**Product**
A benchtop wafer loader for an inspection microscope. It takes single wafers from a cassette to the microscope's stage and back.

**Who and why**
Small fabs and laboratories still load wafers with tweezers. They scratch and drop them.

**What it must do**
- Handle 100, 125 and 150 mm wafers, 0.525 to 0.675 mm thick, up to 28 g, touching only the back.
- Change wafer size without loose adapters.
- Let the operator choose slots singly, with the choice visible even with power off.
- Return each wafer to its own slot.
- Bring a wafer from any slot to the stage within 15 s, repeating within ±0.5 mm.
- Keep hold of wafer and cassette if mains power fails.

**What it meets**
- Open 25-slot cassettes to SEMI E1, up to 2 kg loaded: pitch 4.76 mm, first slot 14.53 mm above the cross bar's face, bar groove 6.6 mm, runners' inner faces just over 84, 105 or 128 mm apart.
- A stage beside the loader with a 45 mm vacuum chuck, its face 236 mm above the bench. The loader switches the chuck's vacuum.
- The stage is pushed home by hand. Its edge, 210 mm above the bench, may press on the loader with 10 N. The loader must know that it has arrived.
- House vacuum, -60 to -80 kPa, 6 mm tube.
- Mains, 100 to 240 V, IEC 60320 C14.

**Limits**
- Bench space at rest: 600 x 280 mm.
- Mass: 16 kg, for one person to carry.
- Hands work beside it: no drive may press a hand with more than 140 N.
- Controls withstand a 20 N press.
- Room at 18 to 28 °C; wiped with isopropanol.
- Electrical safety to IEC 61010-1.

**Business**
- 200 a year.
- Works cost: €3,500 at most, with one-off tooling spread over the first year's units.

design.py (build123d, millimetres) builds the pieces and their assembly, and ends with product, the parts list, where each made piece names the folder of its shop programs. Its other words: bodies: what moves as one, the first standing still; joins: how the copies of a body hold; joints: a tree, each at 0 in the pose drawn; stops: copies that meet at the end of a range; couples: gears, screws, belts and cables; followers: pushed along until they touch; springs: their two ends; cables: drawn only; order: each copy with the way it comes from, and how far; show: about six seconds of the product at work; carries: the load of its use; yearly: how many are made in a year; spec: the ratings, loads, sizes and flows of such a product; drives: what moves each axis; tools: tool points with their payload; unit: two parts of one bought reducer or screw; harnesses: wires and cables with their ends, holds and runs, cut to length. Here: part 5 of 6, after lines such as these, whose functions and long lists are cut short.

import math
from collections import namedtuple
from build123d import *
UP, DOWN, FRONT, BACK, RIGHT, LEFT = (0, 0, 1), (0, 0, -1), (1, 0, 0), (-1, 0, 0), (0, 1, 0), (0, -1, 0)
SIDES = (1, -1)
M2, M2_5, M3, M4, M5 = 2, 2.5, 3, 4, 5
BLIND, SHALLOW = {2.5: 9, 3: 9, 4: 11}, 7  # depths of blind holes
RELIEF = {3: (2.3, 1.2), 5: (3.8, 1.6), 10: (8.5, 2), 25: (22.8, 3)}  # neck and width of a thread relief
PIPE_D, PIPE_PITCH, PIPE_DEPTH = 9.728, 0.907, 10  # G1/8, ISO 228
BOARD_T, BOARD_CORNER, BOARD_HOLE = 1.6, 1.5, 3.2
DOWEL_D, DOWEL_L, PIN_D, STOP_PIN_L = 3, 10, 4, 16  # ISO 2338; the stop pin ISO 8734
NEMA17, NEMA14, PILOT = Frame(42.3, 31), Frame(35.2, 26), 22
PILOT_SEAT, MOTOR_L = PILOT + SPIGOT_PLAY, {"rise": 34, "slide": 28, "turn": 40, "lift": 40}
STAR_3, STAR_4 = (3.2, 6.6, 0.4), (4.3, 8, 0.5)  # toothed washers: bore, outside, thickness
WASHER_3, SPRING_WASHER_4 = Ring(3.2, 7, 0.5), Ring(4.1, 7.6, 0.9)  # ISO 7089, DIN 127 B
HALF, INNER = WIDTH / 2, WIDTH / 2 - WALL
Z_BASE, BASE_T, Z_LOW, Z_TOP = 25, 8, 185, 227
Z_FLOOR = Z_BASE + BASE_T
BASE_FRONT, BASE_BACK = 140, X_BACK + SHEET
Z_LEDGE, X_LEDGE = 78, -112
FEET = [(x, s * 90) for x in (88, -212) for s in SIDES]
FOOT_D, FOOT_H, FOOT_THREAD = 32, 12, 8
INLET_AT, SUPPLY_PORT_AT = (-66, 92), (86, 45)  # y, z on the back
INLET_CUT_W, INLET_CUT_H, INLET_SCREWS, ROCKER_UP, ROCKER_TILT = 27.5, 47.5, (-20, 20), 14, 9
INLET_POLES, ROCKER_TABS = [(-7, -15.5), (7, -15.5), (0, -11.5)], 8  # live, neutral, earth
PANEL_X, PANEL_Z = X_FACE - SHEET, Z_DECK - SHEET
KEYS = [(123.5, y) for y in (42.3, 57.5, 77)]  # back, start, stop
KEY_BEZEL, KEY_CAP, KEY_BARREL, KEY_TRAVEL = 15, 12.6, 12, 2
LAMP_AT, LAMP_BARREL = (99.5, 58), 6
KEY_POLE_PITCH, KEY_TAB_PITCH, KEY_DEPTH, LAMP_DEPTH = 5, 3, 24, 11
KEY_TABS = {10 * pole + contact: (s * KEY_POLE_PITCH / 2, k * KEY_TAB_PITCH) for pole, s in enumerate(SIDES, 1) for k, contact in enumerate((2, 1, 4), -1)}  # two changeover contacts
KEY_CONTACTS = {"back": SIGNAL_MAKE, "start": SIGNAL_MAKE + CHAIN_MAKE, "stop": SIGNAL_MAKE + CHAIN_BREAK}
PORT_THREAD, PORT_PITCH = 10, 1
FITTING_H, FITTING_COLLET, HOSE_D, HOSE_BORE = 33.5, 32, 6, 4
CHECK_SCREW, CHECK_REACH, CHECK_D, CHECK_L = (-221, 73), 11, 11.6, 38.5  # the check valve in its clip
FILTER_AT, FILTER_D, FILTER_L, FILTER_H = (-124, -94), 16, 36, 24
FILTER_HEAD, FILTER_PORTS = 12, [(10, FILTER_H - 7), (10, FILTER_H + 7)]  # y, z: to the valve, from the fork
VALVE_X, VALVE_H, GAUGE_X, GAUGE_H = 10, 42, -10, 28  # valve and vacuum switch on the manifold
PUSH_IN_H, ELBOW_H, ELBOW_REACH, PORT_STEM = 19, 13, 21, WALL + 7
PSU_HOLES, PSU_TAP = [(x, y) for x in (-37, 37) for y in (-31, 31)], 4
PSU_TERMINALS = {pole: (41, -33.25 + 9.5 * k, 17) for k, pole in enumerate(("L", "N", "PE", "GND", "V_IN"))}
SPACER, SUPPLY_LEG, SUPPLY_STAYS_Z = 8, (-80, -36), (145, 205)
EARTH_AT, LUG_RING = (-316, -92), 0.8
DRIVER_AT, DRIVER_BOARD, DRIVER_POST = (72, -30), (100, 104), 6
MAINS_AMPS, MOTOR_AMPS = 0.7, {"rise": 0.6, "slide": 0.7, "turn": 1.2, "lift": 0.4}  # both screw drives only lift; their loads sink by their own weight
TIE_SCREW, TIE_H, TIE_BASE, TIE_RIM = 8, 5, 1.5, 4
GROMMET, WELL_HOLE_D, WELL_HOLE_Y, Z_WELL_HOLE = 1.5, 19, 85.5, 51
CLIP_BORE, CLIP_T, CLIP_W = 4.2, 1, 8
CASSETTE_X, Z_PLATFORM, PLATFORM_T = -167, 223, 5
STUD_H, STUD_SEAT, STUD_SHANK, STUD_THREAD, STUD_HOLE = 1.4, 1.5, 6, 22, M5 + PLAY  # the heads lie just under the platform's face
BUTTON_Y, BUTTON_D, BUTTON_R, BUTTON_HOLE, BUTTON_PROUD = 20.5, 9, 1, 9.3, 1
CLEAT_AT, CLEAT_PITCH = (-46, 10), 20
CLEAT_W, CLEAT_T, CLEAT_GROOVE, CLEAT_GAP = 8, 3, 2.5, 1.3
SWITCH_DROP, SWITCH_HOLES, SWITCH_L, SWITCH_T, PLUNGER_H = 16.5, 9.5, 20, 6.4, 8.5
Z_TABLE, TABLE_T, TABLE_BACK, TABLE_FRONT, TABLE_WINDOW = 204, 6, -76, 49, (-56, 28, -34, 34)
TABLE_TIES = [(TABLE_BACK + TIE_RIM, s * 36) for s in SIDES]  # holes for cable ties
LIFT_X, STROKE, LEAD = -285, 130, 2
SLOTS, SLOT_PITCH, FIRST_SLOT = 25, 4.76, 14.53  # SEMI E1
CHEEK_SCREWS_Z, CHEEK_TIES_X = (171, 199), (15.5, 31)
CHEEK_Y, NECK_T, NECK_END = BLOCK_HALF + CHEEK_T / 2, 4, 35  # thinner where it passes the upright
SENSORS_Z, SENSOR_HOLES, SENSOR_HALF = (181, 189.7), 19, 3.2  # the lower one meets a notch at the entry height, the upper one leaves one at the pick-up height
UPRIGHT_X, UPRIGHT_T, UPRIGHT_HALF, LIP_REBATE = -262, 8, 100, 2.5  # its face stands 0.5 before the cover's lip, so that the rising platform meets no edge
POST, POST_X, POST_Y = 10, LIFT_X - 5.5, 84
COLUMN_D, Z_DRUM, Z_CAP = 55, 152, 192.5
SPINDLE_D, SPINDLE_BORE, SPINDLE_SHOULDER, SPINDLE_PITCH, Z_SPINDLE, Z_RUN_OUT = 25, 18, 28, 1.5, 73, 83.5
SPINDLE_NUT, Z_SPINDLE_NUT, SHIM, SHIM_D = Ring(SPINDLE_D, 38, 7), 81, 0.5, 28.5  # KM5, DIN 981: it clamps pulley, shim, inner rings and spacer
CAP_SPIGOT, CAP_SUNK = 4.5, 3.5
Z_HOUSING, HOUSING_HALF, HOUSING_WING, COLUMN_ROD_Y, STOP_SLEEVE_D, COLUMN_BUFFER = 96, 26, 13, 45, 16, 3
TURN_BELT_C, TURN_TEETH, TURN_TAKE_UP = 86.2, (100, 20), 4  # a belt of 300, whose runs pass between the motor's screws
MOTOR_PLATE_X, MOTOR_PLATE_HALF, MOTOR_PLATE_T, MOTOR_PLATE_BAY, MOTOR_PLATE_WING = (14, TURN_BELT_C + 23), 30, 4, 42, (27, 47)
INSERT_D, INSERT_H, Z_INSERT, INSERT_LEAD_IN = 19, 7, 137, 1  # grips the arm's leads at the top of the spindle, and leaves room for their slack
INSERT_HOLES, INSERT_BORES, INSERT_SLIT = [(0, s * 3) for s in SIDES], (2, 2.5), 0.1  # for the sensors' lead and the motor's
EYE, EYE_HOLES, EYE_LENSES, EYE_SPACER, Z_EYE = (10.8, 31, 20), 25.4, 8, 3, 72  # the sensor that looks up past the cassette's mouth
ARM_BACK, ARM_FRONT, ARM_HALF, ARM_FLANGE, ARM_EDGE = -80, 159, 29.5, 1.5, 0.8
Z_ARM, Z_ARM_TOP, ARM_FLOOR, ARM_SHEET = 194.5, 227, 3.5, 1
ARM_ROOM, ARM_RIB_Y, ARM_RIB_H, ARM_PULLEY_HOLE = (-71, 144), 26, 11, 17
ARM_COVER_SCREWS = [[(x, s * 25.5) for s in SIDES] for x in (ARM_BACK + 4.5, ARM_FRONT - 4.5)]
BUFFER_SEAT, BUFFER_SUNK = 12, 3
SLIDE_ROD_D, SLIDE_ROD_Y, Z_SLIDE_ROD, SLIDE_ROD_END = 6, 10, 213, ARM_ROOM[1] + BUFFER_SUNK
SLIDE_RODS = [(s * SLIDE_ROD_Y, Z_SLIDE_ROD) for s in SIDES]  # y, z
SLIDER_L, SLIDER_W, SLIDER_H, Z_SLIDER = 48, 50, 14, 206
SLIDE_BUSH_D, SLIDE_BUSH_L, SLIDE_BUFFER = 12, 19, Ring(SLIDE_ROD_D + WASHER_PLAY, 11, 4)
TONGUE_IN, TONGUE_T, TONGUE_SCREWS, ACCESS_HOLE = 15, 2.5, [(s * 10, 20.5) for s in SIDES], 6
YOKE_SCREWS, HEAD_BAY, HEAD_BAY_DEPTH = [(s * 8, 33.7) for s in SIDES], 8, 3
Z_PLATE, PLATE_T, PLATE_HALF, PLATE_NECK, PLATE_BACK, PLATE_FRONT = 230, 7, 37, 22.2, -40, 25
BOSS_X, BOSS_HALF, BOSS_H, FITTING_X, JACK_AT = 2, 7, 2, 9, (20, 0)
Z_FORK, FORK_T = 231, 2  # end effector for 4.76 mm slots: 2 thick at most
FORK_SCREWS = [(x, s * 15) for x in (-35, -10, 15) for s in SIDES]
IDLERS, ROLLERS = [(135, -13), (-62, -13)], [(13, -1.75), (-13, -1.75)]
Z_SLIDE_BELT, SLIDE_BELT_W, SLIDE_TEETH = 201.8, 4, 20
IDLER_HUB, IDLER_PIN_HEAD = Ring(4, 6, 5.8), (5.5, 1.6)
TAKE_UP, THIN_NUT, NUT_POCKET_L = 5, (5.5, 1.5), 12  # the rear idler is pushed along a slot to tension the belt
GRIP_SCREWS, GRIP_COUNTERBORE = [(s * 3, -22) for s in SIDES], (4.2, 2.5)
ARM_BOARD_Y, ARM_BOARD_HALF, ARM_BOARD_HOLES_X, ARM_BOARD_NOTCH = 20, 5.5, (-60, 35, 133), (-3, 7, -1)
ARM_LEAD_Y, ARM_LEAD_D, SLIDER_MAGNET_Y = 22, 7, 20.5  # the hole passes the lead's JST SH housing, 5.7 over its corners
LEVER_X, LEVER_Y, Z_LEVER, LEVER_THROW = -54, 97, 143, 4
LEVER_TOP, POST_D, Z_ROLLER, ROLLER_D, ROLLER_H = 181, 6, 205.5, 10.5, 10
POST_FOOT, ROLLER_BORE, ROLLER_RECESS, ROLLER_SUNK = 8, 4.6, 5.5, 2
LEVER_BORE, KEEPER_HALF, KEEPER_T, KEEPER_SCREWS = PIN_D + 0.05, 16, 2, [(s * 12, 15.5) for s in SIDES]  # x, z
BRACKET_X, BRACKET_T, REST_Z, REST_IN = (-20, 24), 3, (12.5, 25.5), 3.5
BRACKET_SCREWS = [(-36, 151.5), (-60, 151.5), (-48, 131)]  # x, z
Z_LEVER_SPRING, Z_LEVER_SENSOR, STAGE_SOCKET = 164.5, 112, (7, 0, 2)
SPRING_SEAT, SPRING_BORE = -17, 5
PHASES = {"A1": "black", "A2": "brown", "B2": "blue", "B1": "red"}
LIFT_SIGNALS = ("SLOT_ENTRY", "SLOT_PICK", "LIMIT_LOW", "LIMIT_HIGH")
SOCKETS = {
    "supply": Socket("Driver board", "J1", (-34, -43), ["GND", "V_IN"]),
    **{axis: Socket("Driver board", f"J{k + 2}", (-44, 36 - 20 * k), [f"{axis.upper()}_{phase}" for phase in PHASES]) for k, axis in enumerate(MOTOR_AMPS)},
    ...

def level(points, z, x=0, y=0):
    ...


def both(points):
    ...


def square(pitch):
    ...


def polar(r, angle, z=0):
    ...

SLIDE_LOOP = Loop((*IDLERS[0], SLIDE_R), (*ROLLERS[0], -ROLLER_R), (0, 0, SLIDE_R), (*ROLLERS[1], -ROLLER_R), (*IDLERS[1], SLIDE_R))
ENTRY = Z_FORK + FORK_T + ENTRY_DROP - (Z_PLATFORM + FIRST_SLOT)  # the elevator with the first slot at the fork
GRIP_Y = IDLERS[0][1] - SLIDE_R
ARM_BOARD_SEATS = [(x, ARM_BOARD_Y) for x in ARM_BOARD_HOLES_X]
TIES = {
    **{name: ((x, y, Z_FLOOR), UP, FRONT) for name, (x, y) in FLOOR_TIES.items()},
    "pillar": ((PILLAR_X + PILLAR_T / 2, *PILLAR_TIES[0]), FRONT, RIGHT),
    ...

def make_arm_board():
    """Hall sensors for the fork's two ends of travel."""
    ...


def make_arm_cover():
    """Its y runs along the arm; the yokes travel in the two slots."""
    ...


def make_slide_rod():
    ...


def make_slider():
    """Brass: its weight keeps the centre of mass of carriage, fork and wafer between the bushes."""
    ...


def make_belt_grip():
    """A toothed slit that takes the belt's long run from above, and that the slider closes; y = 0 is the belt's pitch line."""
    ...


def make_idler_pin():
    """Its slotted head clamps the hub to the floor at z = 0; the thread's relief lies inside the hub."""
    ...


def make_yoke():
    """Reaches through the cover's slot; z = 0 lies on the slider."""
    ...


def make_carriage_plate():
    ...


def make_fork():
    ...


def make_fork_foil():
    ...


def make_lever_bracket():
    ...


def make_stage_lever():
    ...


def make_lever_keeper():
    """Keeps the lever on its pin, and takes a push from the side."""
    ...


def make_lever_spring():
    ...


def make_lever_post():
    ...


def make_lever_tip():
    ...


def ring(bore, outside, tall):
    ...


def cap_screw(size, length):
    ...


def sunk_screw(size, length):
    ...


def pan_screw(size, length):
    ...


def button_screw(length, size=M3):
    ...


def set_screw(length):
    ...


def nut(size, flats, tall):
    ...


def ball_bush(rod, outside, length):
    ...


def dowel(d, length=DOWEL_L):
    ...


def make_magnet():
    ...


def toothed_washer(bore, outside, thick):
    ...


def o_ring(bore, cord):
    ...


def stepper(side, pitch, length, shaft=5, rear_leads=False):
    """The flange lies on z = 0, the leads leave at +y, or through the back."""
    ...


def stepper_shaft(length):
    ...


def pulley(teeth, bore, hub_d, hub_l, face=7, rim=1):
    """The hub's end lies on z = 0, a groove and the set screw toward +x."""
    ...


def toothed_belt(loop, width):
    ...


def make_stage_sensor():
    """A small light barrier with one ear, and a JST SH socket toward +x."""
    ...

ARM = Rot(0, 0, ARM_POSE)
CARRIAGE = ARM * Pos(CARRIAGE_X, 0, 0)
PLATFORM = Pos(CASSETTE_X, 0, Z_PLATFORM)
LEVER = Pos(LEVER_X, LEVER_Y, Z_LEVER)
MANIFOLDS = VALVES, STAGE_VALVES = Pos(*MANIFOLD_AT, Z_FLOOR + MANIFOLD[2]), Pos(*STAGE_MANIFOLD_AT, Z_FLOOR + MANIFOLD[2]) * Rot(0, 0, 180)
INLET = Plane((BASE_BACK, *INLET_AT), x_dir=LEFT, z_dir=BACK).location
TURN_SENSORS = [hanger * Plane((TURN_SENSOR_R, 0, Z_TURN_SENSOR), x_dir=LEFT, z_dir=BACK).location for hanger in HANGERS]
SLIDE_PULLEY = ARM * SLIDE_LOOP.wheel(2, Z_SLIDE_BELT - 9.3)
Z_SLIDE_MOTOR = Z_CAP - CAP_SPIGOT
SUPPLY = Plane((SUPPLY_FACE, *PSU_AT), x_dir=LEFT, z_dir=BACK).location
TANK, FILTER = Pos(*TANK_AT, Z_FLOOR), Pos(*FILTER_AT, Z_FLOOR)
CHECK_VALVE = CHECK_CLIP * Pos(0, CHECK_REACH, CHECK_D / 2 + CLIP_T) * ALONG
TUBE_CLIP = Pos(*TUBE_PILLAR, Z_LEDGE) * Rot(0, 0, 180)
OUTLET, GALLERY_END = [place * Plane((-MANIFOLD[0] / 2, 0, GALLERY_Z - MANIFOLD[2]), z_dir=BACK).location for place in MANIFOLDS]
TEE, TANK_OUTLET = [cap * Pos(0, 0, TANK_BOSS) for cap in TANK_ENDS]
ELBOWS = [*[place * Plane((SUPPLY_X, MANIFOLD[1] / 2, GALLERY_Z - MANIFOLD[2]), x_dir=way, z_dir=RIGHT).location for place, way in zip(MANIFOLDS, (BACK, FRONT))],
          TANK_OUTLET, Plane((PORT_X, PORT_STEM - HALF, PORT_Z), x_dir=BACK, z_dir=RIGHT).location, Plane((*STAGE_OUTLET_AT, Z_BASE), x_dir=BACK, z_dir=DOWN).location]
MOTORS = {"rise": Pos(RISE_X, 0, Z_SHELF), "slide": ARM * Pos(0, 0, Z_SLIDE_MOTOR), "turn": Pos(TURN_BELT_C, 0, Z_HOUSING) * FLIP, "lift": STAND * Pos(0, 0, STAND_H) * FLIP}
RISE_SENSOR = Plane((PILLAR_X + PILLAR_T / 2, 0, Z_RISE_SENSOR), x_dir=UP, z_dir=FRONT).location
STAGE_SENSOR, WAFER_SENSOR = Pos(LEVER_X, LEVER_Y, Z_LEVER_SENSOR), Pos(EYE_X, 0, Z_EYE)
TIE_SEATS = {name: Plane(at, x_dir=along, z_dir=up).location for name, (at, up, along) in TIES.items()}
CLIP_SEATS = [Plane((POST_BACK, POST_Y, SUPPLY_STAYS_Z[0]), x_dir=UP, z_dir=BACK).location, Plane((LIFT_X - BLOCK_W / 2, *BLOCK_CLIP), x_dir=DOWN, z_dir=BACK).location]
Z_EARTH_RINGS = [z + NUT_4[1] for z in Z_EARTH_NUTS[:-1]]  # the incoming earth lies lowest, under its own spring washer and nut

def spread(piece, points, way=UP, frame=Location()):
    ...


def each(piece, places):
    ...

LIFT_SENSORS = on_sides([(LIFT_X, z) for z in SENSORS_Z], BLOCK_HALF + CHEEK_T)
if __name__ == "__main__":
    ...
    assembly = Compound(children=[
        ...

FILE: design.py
        ARM * Rot(0, 0, -90) * make_arm_cover(),  # Arm cover-1
        *spread(cap_screw(2.5, 8), level(sum(ARM_COVER_SCREWS, []), Z_ARM_TOP), UP, ARM),  # Arm cover screw
        *spread(make_slide_rod(), [(SLIDE_ROD_END, y, z) for y, z in SLIDE_RODS], BACK, ARM),  # Slide rod
        *spread(toothed_washer(*STAR_3), [(ARM_FRONT, y, z) for y, z in SLIDE_RODS], FRONT, ARM),  # Toothed washer
        *spread(cap_screw(3, 20), [(ARM_FRONT + STAR_3[2], y, z) for y, z in SLIDE_RODS], FRONT, ARM),  # Slide rod screw
        *spread(ring(*SLIDE_BUFFER), [(x, y, z) for x in (ARM_ROOM[0] - BUFFER_SUNK, SLIDE_ROD_END - SLIDE_BUFFER.width) for y, z in SLIDE_RODS], FRONT, ARM),  # Slide buffer
        MOTORS["slide"] * stepper(*NEMA14, MOTOR_L["slide"], rear_leads=True),  # Slide motor-1
        ARM * SLIDE_LOOP.wheel(2, Z_SLIDE_MOTOR) * stepper_shaft(17),  # Slide motor shaft-1
        *spread(cap_screw(3, 6), level(square(NEMA14.pitch), Z_ARM - CAP_SUNK), UP, ARM),  # Slide motor screw
        SLIDE_PULLEY * pulley(SLIDE_TEETH, 5, 14, 6, 5, 0.8),  # Slide pulley-1
        *each(pulley(SLIDE_TEETH, 6.1, 0, 0, 5, 0.8), [ARM * SLIDE_LOOP.wheel(k, Z_SLIDE_BELT - 3.3) for k in (0, 4)]),  # Idler
        *spread(ring(*IDLER_HUB), level(IDLERS, Z_ARM + ARM_FLOOR), UP, ARM),  # Idler hub
        *spread(ring(6.1, 9, 4.6), level(ROLLERS, Z_SLIDE_BELT - 2.3), UP, ARM),  # Roller
        *spread(ring(*IDLER_HUB), level(ROLLERS, Z_ARM + ARM_FLOOR), UP, ARM),  # Roller hub
        *spread(make_idler_pin(), level(IDLERS + ROLLERS, Z_ARM + ARM_FLOOR), UP, ARM),  # Idler pin
        ARM * Pos(*IDLERS[1], Z_ARM) * nut(3, *THIN_NUT),  # Idler nut-1
        ARM * Pos(0, 0, Z_SLIDE_BELT) * toothed_belt(SLIDE_LOOP, SLIDE_BELT_W),  # Slide belt-1
        *spread(ring(*WASHER_3), level(ARM_BOARD_SEATS, Z_ARM + ARM_FLOOR), UP, ARM),  # Board washer
        ARM * Pos(0, ARM_BOARD_Y, Z_ARM + ARM_FLOOR + 0.5) * make_arm_board(),  # Arm board-1
        *spread(button_screw(5), level(ARM_BOARD_SEATS, Z_ARM + ARM_FLOOR + 0.5 + BOARD_T), UP, ARM),  # Sensor board screw
        CARRIAGE * Pos(0, 0, Z_SLIDER) * make_slider(),  # Slider-1
        *spread(ball_bush(SLIDE_ROD_D, SLIDE_BUSH_D, SLIDE_BUSH_L), [(x, y, z) for x in (-SLIDER_L / 2, SLIDER_L / 2 - SLIDE_BUSH_L) for y, z in SLIDE_RODS], FRONT, CARRIAGE),  # Slide bush
        CARRIAGE * Pos(0, SLIDER_MAGNET_Y, Z_SLIDER) * make_magnet(),  # Slider magnet-1
        CARRIAGE * Pos(0, GRIP_Y, Z_SLIDER) * make_belt_grip(),  # Belt grip-1
        *spread(cap_screw(2, 16), level(GRIP_SCREWS, Z_SLIDER + SLIDER_H - GRIP_COUNTERBORE[1]), UP, CARRIAGE),  # Grip screw
        *each(make_yoke(), [CARRIAGE * Pos(0, 0, Z_SLIDER + SLIDER_H) * Rot(0, 0, a) for a in (0, 180)]),  # Yoke
        *spread(sunk_screw(2.5, 8), level(both(TONGUE_SCREWS), Z_SLIDER + SLIDER_H + TONGUE_T), UP, CARRIAGE),  # Yoke screw
        CARRIAGE * Pos(0, 0, Z_PLATE) * make_carriage_plate(),  # Carriage plate-1
        *spread(cap_screw(3, 10), level(both(YOKE_SCREWS), Z_PLATE + PLATE_T - HEAD_BAY_DEPTH), UP, CARRIAGE),  # Carriage screw
        CARRIAGE * Pos(*JACK_AT, Z_FORK + FORK_T + 5) * set_screw(5),  # Jack screw-1
        CARRIAGE * Pos(0, 0, Z_FORK) * make_fork(),  # Fork-1
        CARRIAGE * Pos(0, 0, Z_FORK) * make_fork_foil(),  # Fork foil-1
        CARRIAGE * Pos(FITTING_X, 0, Z_FORK + FORK_T + 0.575) * o_ring(13, 1.5),  # Fork seal-1
        *spread(button_screw(6), level(FORK_SCREWS, Z_FORK), DOWN, CARRIAGE),  # Fork screw

        LEVER * make_lever_bracket(),  # Lever bracket-1

        *spread(sunk_screw(3, 6), [(x, INNER - BRACKET_T, z) for x, z in BRACKET_SCREWS], LEFT),  # Bracket screw
        LEVER * make_stage_lever(),  # Stage lever-1
        *spread(dowel(PIN_D), [(LEVER_X, INNER, Z_LEVER)], LEFT),  # Lever pin
        LEVER * make_lever_keeper(),  # Lever keeper-1
        *spread(cap_screw(3, 8), [(x, -REST_IN - KEEPER_T, z) for x, z in KEEPER_SCREWS], LEFT, LEVER),  # Keeper screw
        *spread(make_lever_spring(), [(LEVER_X + SPRING_SEAT, LEVER_Y, Z_LEVER_SPRING)], FRONT),  # Lever spring
        Pos(LEVER_X, LEVER_Y, LEVER_TOP) * make_lever_post(),  # Lever post-1
        Pos(LEVER_X, LEVER_Y, Z_ROLLER) * make_lever_tip(),  # Lever tip-1
        Pos(LEVER_X, LEVER_Y, Z_ROLLER + ROLLER_H - ROLLER_SUNK) * pan_screw(2.5, 5),  # Tip screw-1
        STAGE_SENSOR * make_stage_sensor(),  # Stage sensor-1
        Pos(LEVER_X, LEVER_Y - SENSOR_HOLES / 2, Z_LEVER_SENSOR + 3) * pan_screw(3, 8),  # Stage sensor screw-1
    ])


def made(material, finish, *names, **more):
    return {name: {"folder": name.lower().replace(" ", "_"), "material": material, "finish": finish, **more} for name in names}


def standard(part, *names, finish="stainless steel"):
    return {name: {"bought": part, "finish": finish} for name in names}


def unit(part, material, finish, grams, *threads, **more):
    return {"bought": part, "material": material, "finish": finish, "grams": grams, **({"threads": list(threads)} if threads else {}), **more}


def thread(male, d, pitch, z0, z1, x=0, y=0):
    return {"male": male, "d": d, "pitch": pitch, "from": [x, y, z0], "to": [x, y, z1]}


def flange_threads(pitch):
    return [thread(False, 3, 0.5, 0, -4.5, x, y) for x, y in square(pitch)]


def toothed_pulley(teeth, belt, bore, hub_d, hub_l, grams, taps=()):
    return unit(f"timing pulley GT2, {teeth} teeth, {belt} mm belt, bore {bore}" + ", with tapped side holes" * bool(taps), "aluminium 6061", "aluminium", grams,
                {"male": False, "d": 3, "pitch": 0.5, "from": [bore / 2, 0, hub_l / 2], "to": [hub_d / 2, 0, hub_l / 2]}, *[thread(False, 3, 0.5, z, z - SHALLOW, x, y) for x, y, z in taps])


def copies(name, last, first=1):
    return [f"{name}-{k}" for k in range(first, last + 1)]


def ones(*names):
    return [f"{name}-1" for name in names]


def put(names, way=UP, travel=300):
    return {"put": [names] if isinstance(names, str) else names, "from": list(way), "travel": travel}


def led(names, *path):
    return {"put": [names] if isinstance(names, str) else names, "path": [list(move) for move in path]}


def group(name, first, *steps):
    return {"group": name, "steps": [{"put": [first] if isinstance(first, str) else first}, *steps]}


def wound(name):
    return {"put": [name], "in_place": "wound"}  # an endless belt is slipped over the free ends of its pulleys


def joint(name, kind, on, moves, at, axis, travel=None, **more):
    return {"name": name, "type": kind, "on": on, "moves": moves, "at": list(at), "axis": list(axis), **({"range": list(travel)} if travel else {}), **more}


def spot(place, *point):
    return [round(v, 4) for v in (place * Pos(*point)).position]


def mounts(way, *names):
    """The two steps that screw tie mounts on."""
    numbers = [list(TIES).index(name) + 1 for name in names]
    return [put([f"{piece}-{k}" for k in numbers], way) for piece in ("Tie mount", "Tie screw")]


def heading(place, way):
    return spot(Rot(*place.orientation), *way)


# Wiring and tubes

def end(copy, by, place, at, out, row=None, **more):
    return {"on": copy, "by": by, "at": spot(place, *at), "out": heading(place, out), **({"row": heading(place, row)} if row else {}), **more}


def plug(name, **more):
    return {name: {"board": f"{SOCKETS[name].board}-1", "ref": SOCKETS[name].ref, **more}}


def tied(bundle, *names, **more):
    """Holds on tie mounts for a bundle of that diameter."""
    return {name: {"tie": f"Tie mount-{list(TIES).index(name) + 1}", "at": spot(TIE_SEATS[name], 0, TIE_SCREW, TIE_H + bundle / 2), "along": list(TIES[name][2]), **more} for name in names}


def run(*via, **more):
    return {"via": [list(v) if isinstance(v, tuple) else v for v in via], **more}


def leads(source, socket, first, size, colours, amps, tabs=None):
    """Wires from the pins of an end, in turn or as `tabs` lists them, to those of a socket from its pin `first` on."""
    return [[SOCKETS[socket].nets[first + k - 1], f"{source}.{tabs[k] if tabs else k + 1}", f"{socket}.{first + k}", f"{size} {colour}", amps] for k, colour in enumerate(colours)]


def ribbon(start, finish, amps):
    """A flat cable that joins two sockets pin for pin; `amps` gives the supplies' currents, which cores of one net share."""
    nets = SOCKETS[start].nets
    return {"kind": f"ribbon {len(nets)}-way", "from": start, "to": finish, "cores": [[net, str(k), str(k), "grey", amps.get(net, 0.005) / nets.count(net)] for k, net in enumerate(nets, 1)]}


def motor_ends(axis):
    at, out = ((0, 0, -MOTOR_L[axis] - GROMMET), DOWN) if axis == "slide" else ((0, NEMA17.side / 2 + GROMMET, 4 - MOTOR_L[axis]), RIGHT)
    return {"motor": end(f"{axis.capitalize()} motor-1", "lead", MOTORS[axis], at, out, FRONT), **plug(axis, keyed="labelled")}


def motor_leads(axis):
    return leads("motor", axis, 1, "AWG26 flex", PHASES.values(), MOTOR_AMPS[axis])


def sensor_end(copy, place, side):
    return end(copy, "lead", place, (0, side * 6.2, 8.5), (0, side, 0), FRONT)


def valve_leads(name, valve, k, socket, fork, *runs):
    """A manifold's valve and vacuum switch share one plug."""
    place = MANIFOLDS[k - 1]
    return {"name": name, "after": "Driver screw-1",
            "ends": {**plug(socket), "valve": end(valve, "lead", place, (VALVE_X + 8, -5, VALVE_H - 10), FRONT, UP), "switch": end(f"Vacuum switch-{k}", "lead", place, (GAUGE_X - 5, 8, GAUGE_H - 6), RIGHT, UP)},
            "holds": {"fork": {"at": list(fork), "along": list(FRONT)}}, "runs": list(runs),
            "wires": [*leads("valve", socket, 1, "AWG26", ("red", "black"), 0.07), *leads("switch", socket, 3, "AWG26", SENSOR_LEADS, 0.02)]}


def mains_wire(name, net, colour, start, finish, *way, after="Inlet nut-1"):
    return {"name": name, "after": after, "ends": {"a": start, "b": finish}, "runs": [run("a", *way, "b")], "wires": [[net, "a.1", "b.1", f"0.75 mm2 600 V {colour}", MAINS_AMPS * (net != "PE")]]}


def inlet_tab(x, y, way):
    return end("Mains inlet-1", "flag 4.8", INLET, (x, y, -29), (0, way, 0))


def supply_terminal(pole):
    return end("Power supply-1", "ring M3.5", SUPPLY, PSU_TERMINALS[pole], FRONT, UP)


def earth_ring(k, way):
    return end("Earth stud-1", "ring M4", Location(), (*EARTH_AT, Z_EARTH_RINGS[k]), way, UP)


def elbow_mouth(k):
    return f"Push-in elbow-{k}", ELBOWS[k - 1], (ELBOW_REACH, 0, ELBOW_H), FRONT


def tube(name, after, start, finish, *way, **more):
    return {"name": name, "after": after, "ends": {"a": end(start[0], "fitting", *start[1:]), "b": end(finish[0], "fitting", *finish[1:])}, "runs": [run("a", *way, "b")],
            "cables": [{"kind": "PU hose 6x4 black", "d": HOSE_D, "from": "a", "to": "b"}], **more}


SENSOR_LEADS, HALL_LEADS, FINE, SLEEVE_R = ("brown", "black", "blue"), ("brown", "black", "white", "blue"), "AWG28 flex", 1.9
CHEEK_TIES = {f"{side} {name}": {"tie": f"Lift cheek-{k}", "at": [LIFT_X + x, s * CHEEK_Y, Z_TABLE + SLEEVE_R], "along": list(FRONT)}
              for k, (side, s) in enumerate(zip(("right", "left"), SIDES), 1) for name, x in zip(("cheek", "neck"), CHEEK_TIES_X)}
EDGE_TIES = {name: {"tie": "Lift table-1", "at": [CASSETTE_X + TABLE_BACK - SLEEVE_R, y, Z_TABLE + TABLE_T / 2], "along": list(RIGHT)} for name, (_, y) in zip(("table right", "table left"), TABLE_TIES)}
NECK_RUN, LOOM_CLIPPED = CHEEK_TIES_X[1] - CHEEK_TIES_X[0], "Spacer screw-4"
CLIPS = {name: {"by": f"Cable clip-{k}", "at": spot(place, 0, TIE_SCREW, SPACER + CLIP_BORE / 2 + CLIP_T), "along": list(UP), "after": LOOM_CLIPPED} for k, (name, place) in enumerate(zip(("post clip", "block clip"), CLIP_SEATS), 1)}
PLATE_TIES = {name: {name: {"tie": "Turn motor plate-1", "at": [TURN_BELT_C, s * (MOTOR_PLATE_HALF + 1.2), Z_HOUSING - MOTOR_PLATE_T / 2], "along": list(FRONT)}} for name, s in (("plate right", 1), ("plate left", -1))}
INSERT_GRIPS = [{"insert": {"by": "Lead insert-1", "at": spot(ARM, *at, Z_INSERT + INSERT_H / 2), "along": list(DOWN)}} for at in INSERT_HOLES]
MOTOR_SLACK = [spot(ARM, *polar(8, 170 + 55 * k, Z_DRUM + 1 - k / 2)) for k in range(9)]  # coiled by hand; it lets the slide motor lie on the drum's rim while the insert is pushed home
SWITCH_TABS = {(pole, stage): (s * ROCKER_TABS / 2, ROCKER_UP + way * ROCKER_TABS / 2, way) for pole, s in (("L", -1), ("N", 1)) for stage, way in (("in", -1), ("out", 1))}

MAINS = [
    mains_wire("Live link", "L", "brown", inlet_tab(*INLET_POLES[0], 1), inlet_tab(*SWITCH_TABS["L", "in"]), 18),
    mains_wire("Neutral link", "N", "blue", inlet_tab(*INLET_POLES[1], 1), inlet_tab(*SWITCH_TABS["N", "in"]), 18),
    {"name": "Mains leads", "after": "Inlet nut-1",  # tied to each other: one that comes loose stays by its terminal
     "ends": {**{f"{pole} switch": inlet_tab(*SWITCH_TABS[pole, "out"]) for pole in "LN"}, **{f"{pole} supply": supply_terminal(pole) for pole in "LN"}},
     "holds": {"low tie": {"at": [-319, -84, 127], "along": list(LEFT)}, "high tie": {"at": [-323, -97, 137], "along": list(UP)}},
     "runs": [run("L switch", 30, "low tie"), run("N switch", 22, "low tie"), run("low tie", 18, "high tie", cover="ties"), run("high tie", 17, "L supply"), run("high tie", 24, "N supply")],
     "wires": [[f"{pole}_SWITCHED", f"{pole} switch.1", f"{pole} supply.1", f"0.75 mm2 600 V {colour}", MAINS_AMPS] for pole, colour in (("L", "brown"), ("N", "blue"))]},
    mains_wire("Inlet earth", "PE", "green-yellow", inlet_tab(*INLET_POLES[2], -1), earth_ring(0, FRONT), 70, (-319, -70, 58), (-310, -86, 52), (-299, -92, 46)),
    mains_wire("Supply earth", "PE", "green-yellow", earth_ring(1, BACK), supply_terminal("PE"), 136, (-336, -94, 59), (-332, -97, 110), (-330, -97, 150), after="Earth nut-2"),
]
POWER = [
    {"name": "Tower loom", "after": "Supply foot screw-1",
     "ends": {**plug("supply"), "plus": supply_terminal("V_IN"), "minus": supply_terminal("GND"), **motor_ends("lift")},
     "holds": {**tied(3, "left post 3", "left post 2"), **tied(3, "bracket"), **tied(4.9, "left post 1", "well power", "ledge power", "deck power"),
               "fork": {"at": [19, -65, 53], "along": list(UP)}},
     "runs": [run("plus", 62, (-308, -97, 168), "left post 3"), run("minus", 58, (-308, -95, 162), "left post 3"), run("left post 3", 41, "left post 2", 46, (-302, -96, 68), (-298, -96, 57), "left post 1"),
              run("motor", 48, (-318, -31, 82), (-313, -33, 68), "bracket", 65, (-311, -82, 58), (-301, -95, 56), "left post 1", cover="sleeve"),
              run("left post 1", 76, (-278, -93, 53), (UPRIGHT_X, -WELL_HOLE_Y, Z_WELL_HOLE), "well power", 126, "ledge power", 112, (-11, -67, 38), "deck power", cover="braid"),
              run("deck power", 18, "fork"), run("fork", 44, (29, -70, 70), "supply"), run("fork", 32, (23, -59, 64), "lift")],
     "wires": [*leads("minus", "supply", 1, "AWG20", ["black"], 2.2), *leads("plus", "supply", 2, "AWG20", ["red"], 2.2), *motor_leads("lift")]},
    {"name": "Rise motor leads", "after": "Column upright screw-1", "ends": motor_ends("rise"), "holds": tied(2.4, "rise motor"),
     "runs": [run("motor", 36, (-34, 32, 39), "rise motor", 70, (10, 24, 50), (22, 12, 62), "rise")], "wires": motor_leads("rise")},
    {"name": "Turn motor leads", "after": "Bridge screw-1", "ends": motor_ends("turn"), "holds": PLATE_TIES["plate left"],
     "runs": [run("motor", 60, (76, -33, 122), (72, -32, 104), "plate left", 118, (97, -32, 82), (84, -33, 68), (38, -34, 66), "turn")], "wires": motor_leads("turn")},
    {"name": "Slide motor leads", "after": "Lead insert-1", "ends": motor_ends("slide"), "holds": {**INSERT_GRIPS[1], **tied(2.4, "slide motor")},
     "runs": [run("motor", 75, *MOTOR_SLACK, "insert", dressed=True), run("insert", 121, (0, -2, 80), (-10, -10, 50), "slide motor", 50, (17, -14, 50), (23, -14, 62), "slide")], "wires": motor_leads("slide")},
    valve_leads("Valve leads", "Vacuum valve-1", 1, "vacuum", (25, -80, 84), run("valve", 36, "fork"), run("switch", 75, (-30, -67, 85), (0, -71, 85), "fork"), run("fork", 95, (80, -79, 74), "vacuum")),
    valve_leads("Stage valve leads", "Stage valve-1", 2, "stage vacuum", (68, 76, 80), run("valve", 80, (10, 86, 94), (24, 77, 88), "fork"), run("switch", 23, "fork"), run("fork", 88, (82, 58, 72), (80, 28, 66), "stage vacuum")),
]
SIGNALS = [
    {"name": "Driver ribbon", "after": "Panel screw-1", "ends": {**plug("to drivers", exit=list(DOWN)), **plug("from main", exit=list(FRONT))},
     "runs": [run("to drivers", 60, "from main")], "cables": [ribbon("to drivers", "from main", {"+5V": 0.35, "GND": 0.4, "+24V": 0.05, "HOLD": 0.02, "RELAY": 0.02})]},
    {"name": "Switch ribbon", "after": "Board screw-1", "ends": {**plug("to switches", exit=list(UP)), **plug("switches", exit=list(DOWN))},
     "runs": [run("to switches", 35, (128, 0, 121), "switches")], "cables": [ribbon("to switches", "switches", {"+5V": 0.1, "GND": 0.1})]},
    {"name": "Key leads", "after": "Lamp nut-1",
     "ends": {**plug("keys"),
              **{name: end(f"Key body-{k}", "solder", Pos(*KEYS[k - 1], PANEL_Z), (0, 0, -KEY_DEPTH), DOWN, pins={str(tab): spot(Pos(*KEYS[k - 1], PANEL_Z), *KEY_TABS[tab], -KEY_DEPTH) for tab in tabs})
                 for k, (name, tabs) in enumerate(KEY_CONTACTS.items(), 1)},
              "lamp": end("Lamp holder-1", "solder", Pos(*LAMP_AT, PANEL_Z), (0, 0, -LAMP_DEPTH), DOWN, RIGHT, pitch=2.5)},
     "holds": {"fork": {"at": [116, 60, 130], "along": list(UP)}},
     "runs": [run("back", 38, "fork"), run("start", 32, "fork"), run("stop", 37, "fork"), run("lamp", 50, "fork"), run("fork", 34, "keys")],
     "wires": [*leads("back", "keys", 1, "AWG26", ("white", "black"), 0.001, KEY_CONTACTS["back"]), *leads("lamp", "keys", 3, "AWG26", ("red", "violet"), 0.01),
               *leads("start", "keys", 5, "AWG26", ("grey", "black", "orange", "yellow"), 0.02, KEY_CONTACTS["start"]),
               *leads("stop", "keys", 9, "AWG26", ("brown", "black", "red", "orange"), 0.02, KEY_CONTACTS["stop"])]},
    {"name": "Column loom", "after": "Panel screw-1",
     "ends": {**plug("column"), "rise": sensor_end("Rise sensor-1", RISE_SENSOR, -1), "stage": end("Stage sensor-1", "JST SH 3", STAGE_SENSOR, STAGE_SOCKET, FRONT, RIGHT),
              "wafer": end("Wafer sensor-1", "lead", WAFER_SENSOR, (0, EYE[1] / 2, 7 - EYE[2]), RIGHT, FRONT)},
     "holds": {**tied(1.7, "pillar", "pillar low"), **tied(2.4, "bridge 1"), **tied(2.9, "bridge 2")},
     "runs": [run("rise", 31, "pillar", 68, (-52, 58, 148), "bridge 1"), run("bridge 1", 55, "bridge 2"),
              run("wafer", 75, (-76, 46, 60), (-63, 45, 80), "pillar low", 88, (-55, 52, 130), (-42, 62, 150), "bridge 1"),
              run("stage", 125, (-15, 90, 105), (5, 78, 140), "bridge 2"), run("bridge 2", 130, (85, 62, 120), "column")],
     "wires": [*leads("rise", "column", 1, FINE, SENSOR_LEADS, 0.015), *leads("stage", "column", 4, FINE, SENSOR_LEADS, 0.015), *leads("wafer", "column", 7, FINE, SENSOR_LEADS, 0.03)]},
    {"name": "Turn sensor leads", "after": "Panel screw-1",
     "ends": {**plug("turn sensors"), **{name: sensor_end(f"Turn sensor-{k}", place, 1) for k, (name, place) in enumerate(zip(("cassette", "stage"), TURN_SENSORS), 1)}},
     "holds": {**tied(1.7, "motor plate"), **PLATE_TIES["plate right"]},
     "runs": [run("stage", 65, (58, -39, 93), (59, -24, 102), "motor plate", 60, (62, 27, 101), "plate right"), run("cassette", 50, (60, 38, 91), "plate right"), run("plate right", 62, (112, 46, 88), "turn sensors")],
     "wires": [*leads("cassette", "turn sensors", 1, FINE, SENSOR_LEADS, 0.015), *leads("stage", "turn sensors", 4, FINE, SENSOR_LEADS, 0.015)]},
    {"name": "Arm lead", "after": "Lead insert-1",  # laid in the open drum; cap and arm base are threaded over its upper plug
     "ends": {**plug("fork sensors", after="Sensor board screw-1"), **plug("arm", after="Panel screw-1")}, "holds": {**INSERT_GRIPS[0], **tied(1.9, "spindle", "arm lead")},
     "runs": [run("fork sensors", 87, *[spot(ARM, *p) for p in ((0, ARM_LEAD_Y, Z_ARM), (0, ARM_LEAD_Y, 165), (0, 13, 157.5))], "insert", 116, (0, 2, 80), (-10, 10, 50), "spindle", 92, (30, 30, 39), "arm lead", 60, "arm")],
     "wires": leads("fork sensors", "arm", 1, FINE, HALL_LEADS, 0.015)},
    {"name": "Elevator loom", "after": "Post screw-1",  # tied taut along the cheeks before the upright comes down over them; its tail is then led through the upright
     "ends": {**plug("elevator", fitted_in_place=True, after=LOOM_CLIPPED),
              **{signal.lower(): sensor_end(f"Lift sensor-{k}", place, -1 if k <= 2 else 1) for k, (signal, place) in enumerate(zip(LIFT_SIGNALS, LIFT_SENSORS), 1)},
              "cassette": end("Cassette switch-1", "solder", PLATFORM, (-4, BUTTON_Y, -SWITCH_DROP - 5.5), DOWN, FRONT, pitch=8, after=LOOM_CLIPPED)},
     "holds": {"cleat": {"by": "Platform cleat-1", "at": spot(PLATFORM, *CLEAT_AT, -PLATFORM_T - CLEAT_GAP / 2), "along": list(FRONT), "after": LOOM_CLIPPED},
               "fork": {"at": [-306, 59, 215], "along": list(RIGHT)}, **CHEEK_TIES, **EDGE_TIES, **CLIPS,
               **tied(4.2, "right post 3", "right post 2", "well signals", "ledge signals", "deck signals", "front signals", after=LOOM_CLIPPED)},
     "runs": [run("limit_low", 58, (-299, -72, 192), (-290, -65, 206), "left cheek"), run("limit_high", 48, (-297, -72, 197), (-288, -64, 206), "left cheek"),
              run("left cheek", NECK_RUN, "left neck", 33, (-246, -57, 206), "table left", 73, "table right", cover="sleeve"),
              run("cassette", 58, (-182, 16, 193), (-198, 11, 210), "cleat", 62, (-246, 14, 213), "table right"),
              run("table right", 33, (-246, 57, 206), "right neck", NECK_RUN, "right cheek", 44, (-298, 67, 212), "fork", cover="sleeve"),
              run("slot_entry", 48, (-303, 73, 194), "fork"), run("slot_pick", 37, (-301, 73, 200), "fork"), run("fork", 19, "block clip"),
              run("block clip", 162, (-309, 47, 135), (-308, 70, 108), (-307, 92, 130), "post clip", cover="braid"),
              run("post clip", 58, (-295, 96, 163), "right post 3", 41, "right post 2", 128, (-280, 94, 66), (UPRIGHT_X, 88, 55), (-225, 98, 44), "well signals",
                  78, "ledge signals", 96, "deck signals", 112, "front signals", cover="braid"), run("front signals", 60, "elevator")],
     "wires": [*[wire for k, signal in enumerate(LIFT_SIGNALS) for wire in leads(signal.lower(), "elevator", 3 * k + 1, FINE, SENSOR_LEADS, 0.015)], *leads("cassette", "elevator", 13, FINE, ("white", "blue"), 0.001)]},
]
TUBES = [
    tube("Inlet tube", "Upright screw-1", ("Vacuum inlet-1", Pos(BASE_BACK, *SUPPLY_PORT_AT), (18, 0, 0), FRONT), ("Check valve-1", CHECK_VALVE, (0, 0, -CHECK_L / 2), DOWN), 87.5, (POST_X, 93, 45), (UPRIGHT_X, 87, 47)),
    tube("Charging tube", "Spacer screw-5", ("Check valve-1", CHECK_VALVE, (0, 0, CHECK_L / 2), UP), ("Push-in tee-1", TEE, (ELBOW_REACH, 0, ELBOW_H), FRONT), 37),
    tube("Stage tube", "Tank screw-1", ("Push-in tee-1", TEE, (-ELBOW_REACH, 0, ELBOW_H), BACK), elbow_mouth(2), 126),
    tube("Tank tube", "Tank screw-1", elbow_mouth(3), elbow_mouth(1), 95),
    tube("Filter tube", "Tank screw-1", ("Push-in fitting-1", OUTLET, (0, 0, PUSH_IN_H), UP), ("Vacuum filter-1", FILTER, (FILTER_HEAD + 2, *FILTER_PORTS[0]), FRONT), 40),
    tube("Port tube", "Tube clip screw-1", ("Vacuum filter-1", FILTER, (FILTER_HEAD + 2, *FILTER_PORTS[1]), FRONT), elbow_mouth(4), 125, (-45, -97, 74), "clip", 122,
         holds={"clip": {"by": "Tube clip-1", "at": spot(TUBE_CLIP, 0, TIE_SCREW, HOSE_D / 2 + CLIP_T), "along": list(FRONT)}}),
]

ALUMINIUM, STEEL, STAINLESS, ACETAL = "aluminium 6061-T6", "steel DC01", "stainless steel 304", "acetal (POM)"
GREY, SLATE, BLACK = "#c6c3ba paint", "#4b4e54 paint", "#1d1d20 anodised aluminium"
BIG_STEPPER, SMALL_STEPPER = "two-phase stepper motor NEMA 17, 42 x 40, side leads, D shaft 5, 1.7 A, 0.42 N m", "two-phase stepper motor NEMA 14, 35 x 28, rear leads, D shaft 5 x 17, 0.7 A, 0.12 N m"
RISE_UNIT = "NEMA 17 stepper motor 42 x 34, 1.3 A, 0.26 N m, with lead screw Tr8x2 and flanged nut"
LEAD_UNIT = "lead screw Tr10x2, 189 long, ends turned to 6, with flanged acetal nut"
TOGGLE = "subminiature toggle switch for boards, on-on, 0.4 VA 28 V"
KEY = "square push button 15 x 15, momentary, two changeover contacts (DPDT), gold plated, 12 mm barrel, 1 A 24 V"
LAMP = "panel indicator, red, 6 mm holder, with series resistor, 5 V 10 mA"
INLET_UNIT = "IEC appliance inlet with switch and fuse T2A, C14, 10 A, screwed"
SUPPLY_UNIT = "enclosed power supply 24 V 50 W, 2.2 A, 99 x 82 x 30, with terminal cover"
SWIVEL = "rotary push-in fitting R1/8, 6 mm tube, for vacuum"
FILTER_UNIT = "vacuum line filter 5 micron with screwed bowl, push-in ports 6 mm"
MICROSWITCH = "microswitch 20 x 9.5 x 6.4 with centre plunger, low force 0.25 N, gold contacts, 0.1 A 30 V"
SENSOR = "slotted photo sensor, 5 mm gap, 0.5 mm aperture, 5 to 24 V, NPN"
LONG_BUSH = "linear ball bush 10 x 19 x 55, long, 588 N"
IDLER, ROLLER = "idler pulley GT2, 20 teeth, 4 mm belt, on ball bearings, bore 4", "smooth idler roller 9 mm, on ball bearings, bore 4"
KEY_NAMES = ("Back key", "Start key", "Stop key")
OUTWARD, HOMEWARD = spot(ARM, *BACK), spot(ARM, *FRONT)
TENTH_SLOT = ENTRY - 9 * SLOT_PITCH

product = {
    "name": "Microscope wafer loader",
    "yearly": 200,
    "pieces": {
        **made(ALUMINIUM, BLACK, "Base plate", threads=[thread(False, 8, 1.25, 0, BASE_T, x, y) for x, y in FEET]),
        **made("aluminium 5052-H32", GREY, "Right wall", "Left wall"),
        **made(STEEL, GREY, "Front cover", "Rear deck", "Tower cover", "Cover lug", "Flap", "Flap ear", "Mains panel", "Vacuum panel"),
        **made(STEEL, SLATE, "Control panel"),
        **made(STEEL, "zinc steel", "Panel stay", "Supply bracket", "Tank foot"),
        **made("brass C360", "brass", "Flap bush"),
        **made("PC", "#2a0608 plastic", "Display filter"),
        **made("FR4", "green plastic", "Switch board", "Main board", "Driver board", "Arm board"),
        **made(STEEL, "zinc steel", "Sensor hanger"),
        **made(ALUMINIUM, "aluminium", "Manifold", "Stage manifold", "Panel foot", "Locator", "Switch holder", "Lift block", "Screw pedestal", "Motor stand", "Tower post", "Head plate", "Stop sleeve", "Column upright",
               "Column bridge", "Motor shelf", "Spindle housing", "Bearing sleeve", "Spindle spacer", "Turn motor plate", "Column cap", "Belt grip", "Yoke", "Carriage plate", "Lever bracket"),
        **made("brass C360", "nickel", "Slider"),
        **made(ALUMINIUM, "aluminium", "Dock block", threads=[{"male": False, "d": 5, "pitch": 0.8, "from": [0, 0, 0], "to": [0, -12, 0]}]),
        **made(ALUMINIUM, "aluminium", "Hose port", threads=[thread(True, PORT_THREAD, PORT_PITCH, -RELIEF[PORT_THREAD][1], -PORT_STEM)]),
        **made(ALUMINIUM, "aluminium", "Column", threads=[thread(True, SPINDLE_D, SPINDLE_PITCH, Z_RUN_OUT - RELIEF[SPINDLE_D][1] - Z_DRUM, Z_SPINDLE - Z_DRUM)]),
        **made(ALUMINIUM, "#3d3e31 anodised aluminium", "Tank shell", "Tank cap"),
        **made(ALUMINIUM, BLACK, "Lift table", "Lift cheek", "Tower upright", "Platform"),
        **made(ACETAL, "black plastic", "Right guide", "Left guide", "Platform cleat"),
        **made(ACETAL, "white plastic", "Cassette button", "Spindle bush"),
        **made("stainless steel 303", "stainless steel", "Rest stud", threads=[thread(True, M5, 0.8, -PLATFORM_T - RELIEF[5][1], -PLATFORM_T - STUD_THREAD)]),
        **made("hardened shaft steel", "ground steel", "Lift rod", "Column rod", "Slide rod"),
        **made(STAINLESS, "stainless steel", "Slot strip", "Limit strip", "Rise flag", "Fork", "Fork foil"),
        **made(ALUMINIUM, GREY, "Arm base", threads=[thread(False, 3, 0.5, ARM_FLOOR, 0, x, y) for x, y in IDLERS[:1] + ROLLERS]),
        **made(ALUMINIUM, GREY, "Arm back", "Arm front"),
        **made(STEEL, GREY, "Arm cover"),
        **made("stainless steel 303", "stainless steel", "Idler pin", threads=[thread(True, 3, 0.5, 0, -ARM_FLOOR)]),
        **made(ALUMINIUM, "aluminium", "Stage lever"),
        **made("stainless steel 420", "stainless steel", "Lever post"),
        **made(STAINLESS, "stainless steel", "Lever spring", "Lever keeper"),
        **made(ACETAL, "#2fb0bd plastic", "Lever tip"),
        **made(STAINLESS, "stainless steel", "Levelling spring", "Turn flag"),

        **standard("ISO10642 M3x6", "Grease hole screw", "Bracket screw"),
        **standard("ISO10642 M3x8", "Inlet screw"),
        **standard("ISO10642 M3x10", "Wall screw", "Flap screw"),
        **standard("ISO10642 M2.5x8", "Yoke screw"),
        **standard("ISO10642 M2.5x12", "Head screw"),
        **standard("ISO10642 M3x12", "Arm screw"),
        **standard("ISO10642 M4x12", "Motor plate screw"),
        **standard("ISO10642 M4x16", "Shelf screw"),
        **standard("ISO7380 M3x5", "Supply screw", "Sensor board screw"),
        **standard("ISO7380 M3x6", "Fork screw"),
        **standard("ISO7380 M3x8", "Back screw", "Partition screw", "Turn motor screw"),
        **standard("ISO7380 M4x12", "Cheek screw"),
        **standard("ISO4762 M2x16", "Grip screw"),
        **standard("ISO4762 M2x10", "Switch screw"),
        **standard("ISO4762 M2.5x5", "Stay screw"),
        **standard("ISO4762 M2.5x8", "Arm cover screw", "Locator screw"),
        **standard("ISO4762 M2.5x16", "Valve screw"),
        **standard("ISO4762 M3x6", "Driver screw", "Ledge screw", "Stay foot screw", "Slide motor screw", "Tank cap screw", "Hanger screw"),
        **standard("ISO4762 M3x8", "Rear panel screw", "Supply foot screw", "Tank screw", "Filter screw", "Tube clip screw", "Holder screw", "Platform cleat screw", "Lift motor screw", "Rise motor screw", "Keeper screw"),
        **standard("ISO4762 M3x10", "Sleeve screw", "Carriage screw"),
        **standard("ISO4762 M3x12", "Table screw", "Stand screw"),
        **standard("ISO4762 M3x14", "Pillar screw", "Panel screw", "Upright screw"),
        **standard("ISO4762 M3x16", "Spacer screw"),
        **standard("ISO4762 M3x20", "Slide rod screw"),
        **standard("ISO4762 M3x35", "Manifold screw"),
        **standard("ISO4762 M4x12", "Lift rod screw", "Column rod screw"),
        **standard("ISO4762 M4x14", "Bridge screw"),
        **standard("ISO4762 M4x16", "Dock block screw", "Post screw", "Pedestal screw", "Column upright screw"),
        **standard("ISO4762 M4x25", "Earth stud"),
        **standard("ISO4762 M5x20", "Dock screw"),
        **standard("ISO7045 M2.5x5", "Tip screw"),
        **standard("ISO7045 M2.5x10", "Guide screw"),
        **standard("ISO7045 M3x6", "Board screw", "Strip screw", "Flag screw", "Tie screw", "Turn flag screw", "Turn sensor screw"),
        **standard("ISO7045 M3x8", "Lift sensor screw", "Rise sensor screw", "Stage sensor screw"),
        **standard("ISO7045 M3x10", "Arm end screw"),
        **standard("ISO7045 M3x20", "Wafer sensor screw"),
        **standard("ISO4026 M3x4", "Pulley screw"),
        **standard("ISO4026 M3x5", "Jack screw"),
        **standard("ISO4032 M3", "Inlet nut"),
        **standard("ISO4032 M4", "Earth nut"),
        **standard("ISO4032 M5", "Dock nut"),
        **standard("ISO4035 M3", "Idler nut"),
        **standard("ISO7040 M5", "Levelling nut"),
        **standard("ISO4035 M8", "Foot nut"),
        **standard("ISO4035 M10x1", "Port nut"),
        **standard("CLINCH M2.5", "Stay nut"),
        **standard("CLINCH M3", "Clinch nut"),
        **standard("STANDOFF M3x10", "Board standoff"),
        **standard("NYLON M3", "Board washer", finish="white plastic"),
        **standard("ISO7089 M3", "Stand washer", "Turn motor washer", "Hanger washer"),
        **standard("ISO2338 2.5x16", "Rise nut pin"),
        **standard("ISO2338 3x10", "Base dowel", "Cheek dowel"),
        **standard("ISO2338 3x24", "Lead nut pin"),
        **standard("ISO2338 4x10", "Guide pin", "Lever pin", finish="blackened steel"),
        **standard("MAGNET 6x3", "Flap magnet", "Slider magnet"),

        **standard("BEARING 696", "Lead bearing inner", "Lead bearing outer"),
        **standard("BEARING 6805", "Column bearing inner", "Column bearing outer"),
        **standard("ORING 13x1.5", "Fork seal", finish="black rubber"),
        **standard("ORING 3x1", "Manifold seal", finish="black rubber"),
        **standard("ORING 6x1", "Outlet seal", finish="black rubber"),
        **standard("ORING 25x1.5", "Tank seal", finish="black rubber"),

        **{name: unit("toothed lock washer DIN 6797 A 3.2", STAINLESS, "stainless steel", 0.05) for name in ("Toothed washer", "Bonding washer")},
        "Earth washer": unit("toothed lock washer DIN 6797 A 4.3", STAINLESS, "stainless steel", 0.1),
        "Earth spring washer": unit("spring lock washer M4, DIN 127 B, 4.1 x 7.6 x 0.9", "spring steel", "zinc steel", 0.2),
        "Spacer": unit("round spacer 3.2 x 6 x 8, aluminium", "aluminium", "aluminium", 0.4),
        "Board spacer": unit("round spacer 3.2 x 6 x 3, nylon", "PA6", "white plastic", 0.07),
        "Cable clip": unit("nylon P-clip 4 mm, 8 wide, M3, black", "PA6", "black plastic", 0.35),
        "Tube clip": unit("nylon P-clip 6 mm, 8 wide, M3, black", "PA6", "black plastic", 0.4),
        "Pipe clip": unit("nylon P-clip 11 mm, 8 wide, M3, black", "PA6", "black plastic", 0.6),
        "Tie mount": unit("screwed cable tie mount, M3", "PA6", "white plastic", 0.3),
        "Lead insert": unit("slit two-hole gland insert 19.4 x 7, holes 2 and 2.5", "rubber NBR", "black rubber", 2.4),
        "Lead sleeve": unit("slit rubber cable sleeve 5 x 7 x 5.5", "rubber NBR", "black rubber", 0.1),
        "Stop pin": unit("hardened dowel pin ISO 8734 4 x 16", "hardened bearing steel 100Cr6", "ground steel", 1.6),
        "Column shim": unit("shim ring 25 x 28.5 x 0.5", "spring steel", "ground steel", 0.6),
        "Spindle nut": unit("slotted lock nut KM5, M25x1.5, DIN 981", "steel", "blackened steel", 25, thread(False, SPINDLE_D, SPINDLE_PITCH, 0, SPINDLE_NUT.width)),
        **{name: unit("hexagon standoff M3 x 45, 5.5 across flats, brass", "brass", "brass", 8, thread(False, 3, 0.5, 0, Z_LEDGE - Z_FLOOR)) for name in ("Ledge pillar", "Tube pillar")},
        "Driver standoff": unit("brass board pillar M3, 6 high, with stud", "brass", "brass", 1.4, thread(True, 3, 0.5, 0, -6), thread(False, 3, 0.5, DRIVER_POST, 1)),
        "Foot": unit("levelling foot, fixed base M8 x 26, base 32, 100 kg", "steel", "grey plastic", 22, thread(True, 8, 1.25, FOOT_H, Z_FLOOR + 3)),
        "Mains inlet": unit(INLET_UNIT, "pa6", "black plastic", 28),
        "Mains rocker": unit(INLET_UNIT, "pc", "red plastic", 1.5),
        "Power supply": unit(SUPPLY_UNIT, "aluminium", "aluminium", 230, *[thread(False, 3, 0.5, 0, PSU_TAP, x, y) for x, y in PSU_HOLES]),
        "Terminal cover": unit(SUPPLY_UNIT, "PC", "clear", 1),
        "Vacuum inlet": unit("push-in bulkhead union M14x1, 6 mm tube", "brass", "chrome", 24, thread(True, 14, 1, 0, -18)),
        "Vacuum inlet nut": unit("bulkhead nut M14x1", "brass", "chrome", 3, thread(False, 14, 1, 0, 4)),
        "Check valve": unit("in-line check valve, push-in ports 6 mm, for vacuum", "PBT-GF30", "white plastic", 5),
        "Vacuum filter": unit(FILTER_UNIT, "PBT-GF30", "black plastic", 16, {"male": False, "d": 14, "pitch": 1, "from": [0, 0, FILTER_H], "to": [6, 0, FILTER_H]}),
        "Filter bowl": unit(FILTER_UNIT, STAINLESS, "stainless steel", 36, thread(True, 14, 1, 0, -5)),
        "Push-in fitting": unit("push-in pneumatic fitting M5, 6 mm tube, straight, 10 bar", "brass", "nickel", 11, thread(True, 5, 0.8, 0, -4)),
        "Push-in elbow": unit("push-in elbow M5, 6 mm tube, swivelling, 10 bar", "PBT-GF30", "black plastic", 6.7, thread(True, 5, 0.8, 0, -4)),
        "Push-in tee": unit("push-in branch tee M5, 6 mm tube, swivelling, 10 bar", "PBT-GF30", "black plastic", 9, thread(True, 5, 0.8, 0, -4)),
        "Port plug": unit("blanking plug M5 with gasket", "brass", "nickel", 2, thread(True, 5, 0.8, 0, -4)),
        "Breather": unit("flat breather M5, sintered stainless steel, 5 micron", STAINLESS, "stainless steel", 1.8, thread(True, 5, 0.8, 0, -4)),
        "Vacuum valve": unit("solenoid valve 3/2, latching, two leads, pulsed both ways, direct acting, 16 mm, for vacuum, manifold mounted, 24 V 1.5 W", "PBT-GF30", "black plastic", 38),
        "Stage valve": unit("solenoid valve 3/2, latching, two leads, pulsed both ways, direct acting, 16 mm, for vacuum, manifold mounted, 24 V 1.5 W", "PBT-GF30", "black plastic", 38),
        "Vacuum switch": unit("vacuum switch 0 to -100 kPa, manifold mounted, 24 V, NPN", "PBT-GF30", "grey plastic", 15),
        "Swivel base": unit(SWIVEL, "brass", "brass", 13, thread(True, PIPE_D, PIPE_PITCH, 4, -4.5)),
        "Swivel body": unit(SWIVEL, "PBT-GF30", "black plastic", 6),
        "Swivel guide": unit(SWIVEL, "brass", "brass", 0.8),
        "Slot switch": unit(TOGGLE, "PA6", "#2b2b2b plastic", 1),
        "Slot toggle": unit(TOGGLE, "brass", "chrome", 0.5),
        "Key body": unit(KEY, "PA6", "black plastic", 5, thread(True, KEY_BARREL, 0.75, 0, -8)),
        "Back key": unit(KEY, "PC", "#a9d49a plastic", 1),
        "Start key": unit(KEY, "PC", "#12a383 plastic", 1),
        "Stop key": unit(KEY, "PC", "#c2404e plastic", 1),
        "Key nut": unit("ring nut M12x0.75", "brass", "chrome", 1.3, thread(False, KEY_BARREL, 0.75, 0, 3)),
        "Lamp holder": unit(LAMP, "brass", "chrome", 2, thread(True, 6, 0.5, 0, -8)),
        "Lamp": unit(LAMP, "PC", "#7a1220 plastic", 0.2),
        "Lamp nut": unit("panel nut M6x0.5, 8 across flats", "brass", "chrome", 0.5, thread(False, 6, 0.5, 0, 2)),
        "Cassette switch": unit(MICROSWITCH, "PBT-GF30", "black plastic", 1.6),
        "Switch plunger": unit(MICROSWITCH, "acetal", "red plastic", 0.05),
        "Lift sensor": unit(SENSOR, "PC", "black plastic", 3),
        "Rise sensor": unit(SENSOR, "PC", "black plastic", 3),
        "Turn sensor": unit(SENSOR, "PC", "black plastic", 3),
        "Stage sensor": unit("slotted photo sensor, 3 mm gap, one ear, 5 to 24 V, NPN", "PC", "black plastic", 1.5),
        "Wafer sensor": unit("reflex photo sensor with background suppression, class 1 laser, 0.5 mm spot, 25 to 300 mm, 11 x 31 x 20, 12 to 24 V, NPN", "PBT-GF30", "black plastic", 10),
        "Lift bush": unit(LONG_BUSH, "bearing steel", "ground steel", 62),
        "Column bush": unit(LONG_BUSH, "bearing steel", "ground steel", 62),
        "Slide bush": unit("linear ball bush 6 x 12 x 19, standard, 206 N", "bearing steel", "ground steel", 8),
        "Lift buffer": unit("buffer washer 10.4 x 18 x 1", "rubber PU", "black rubber", 0.2),
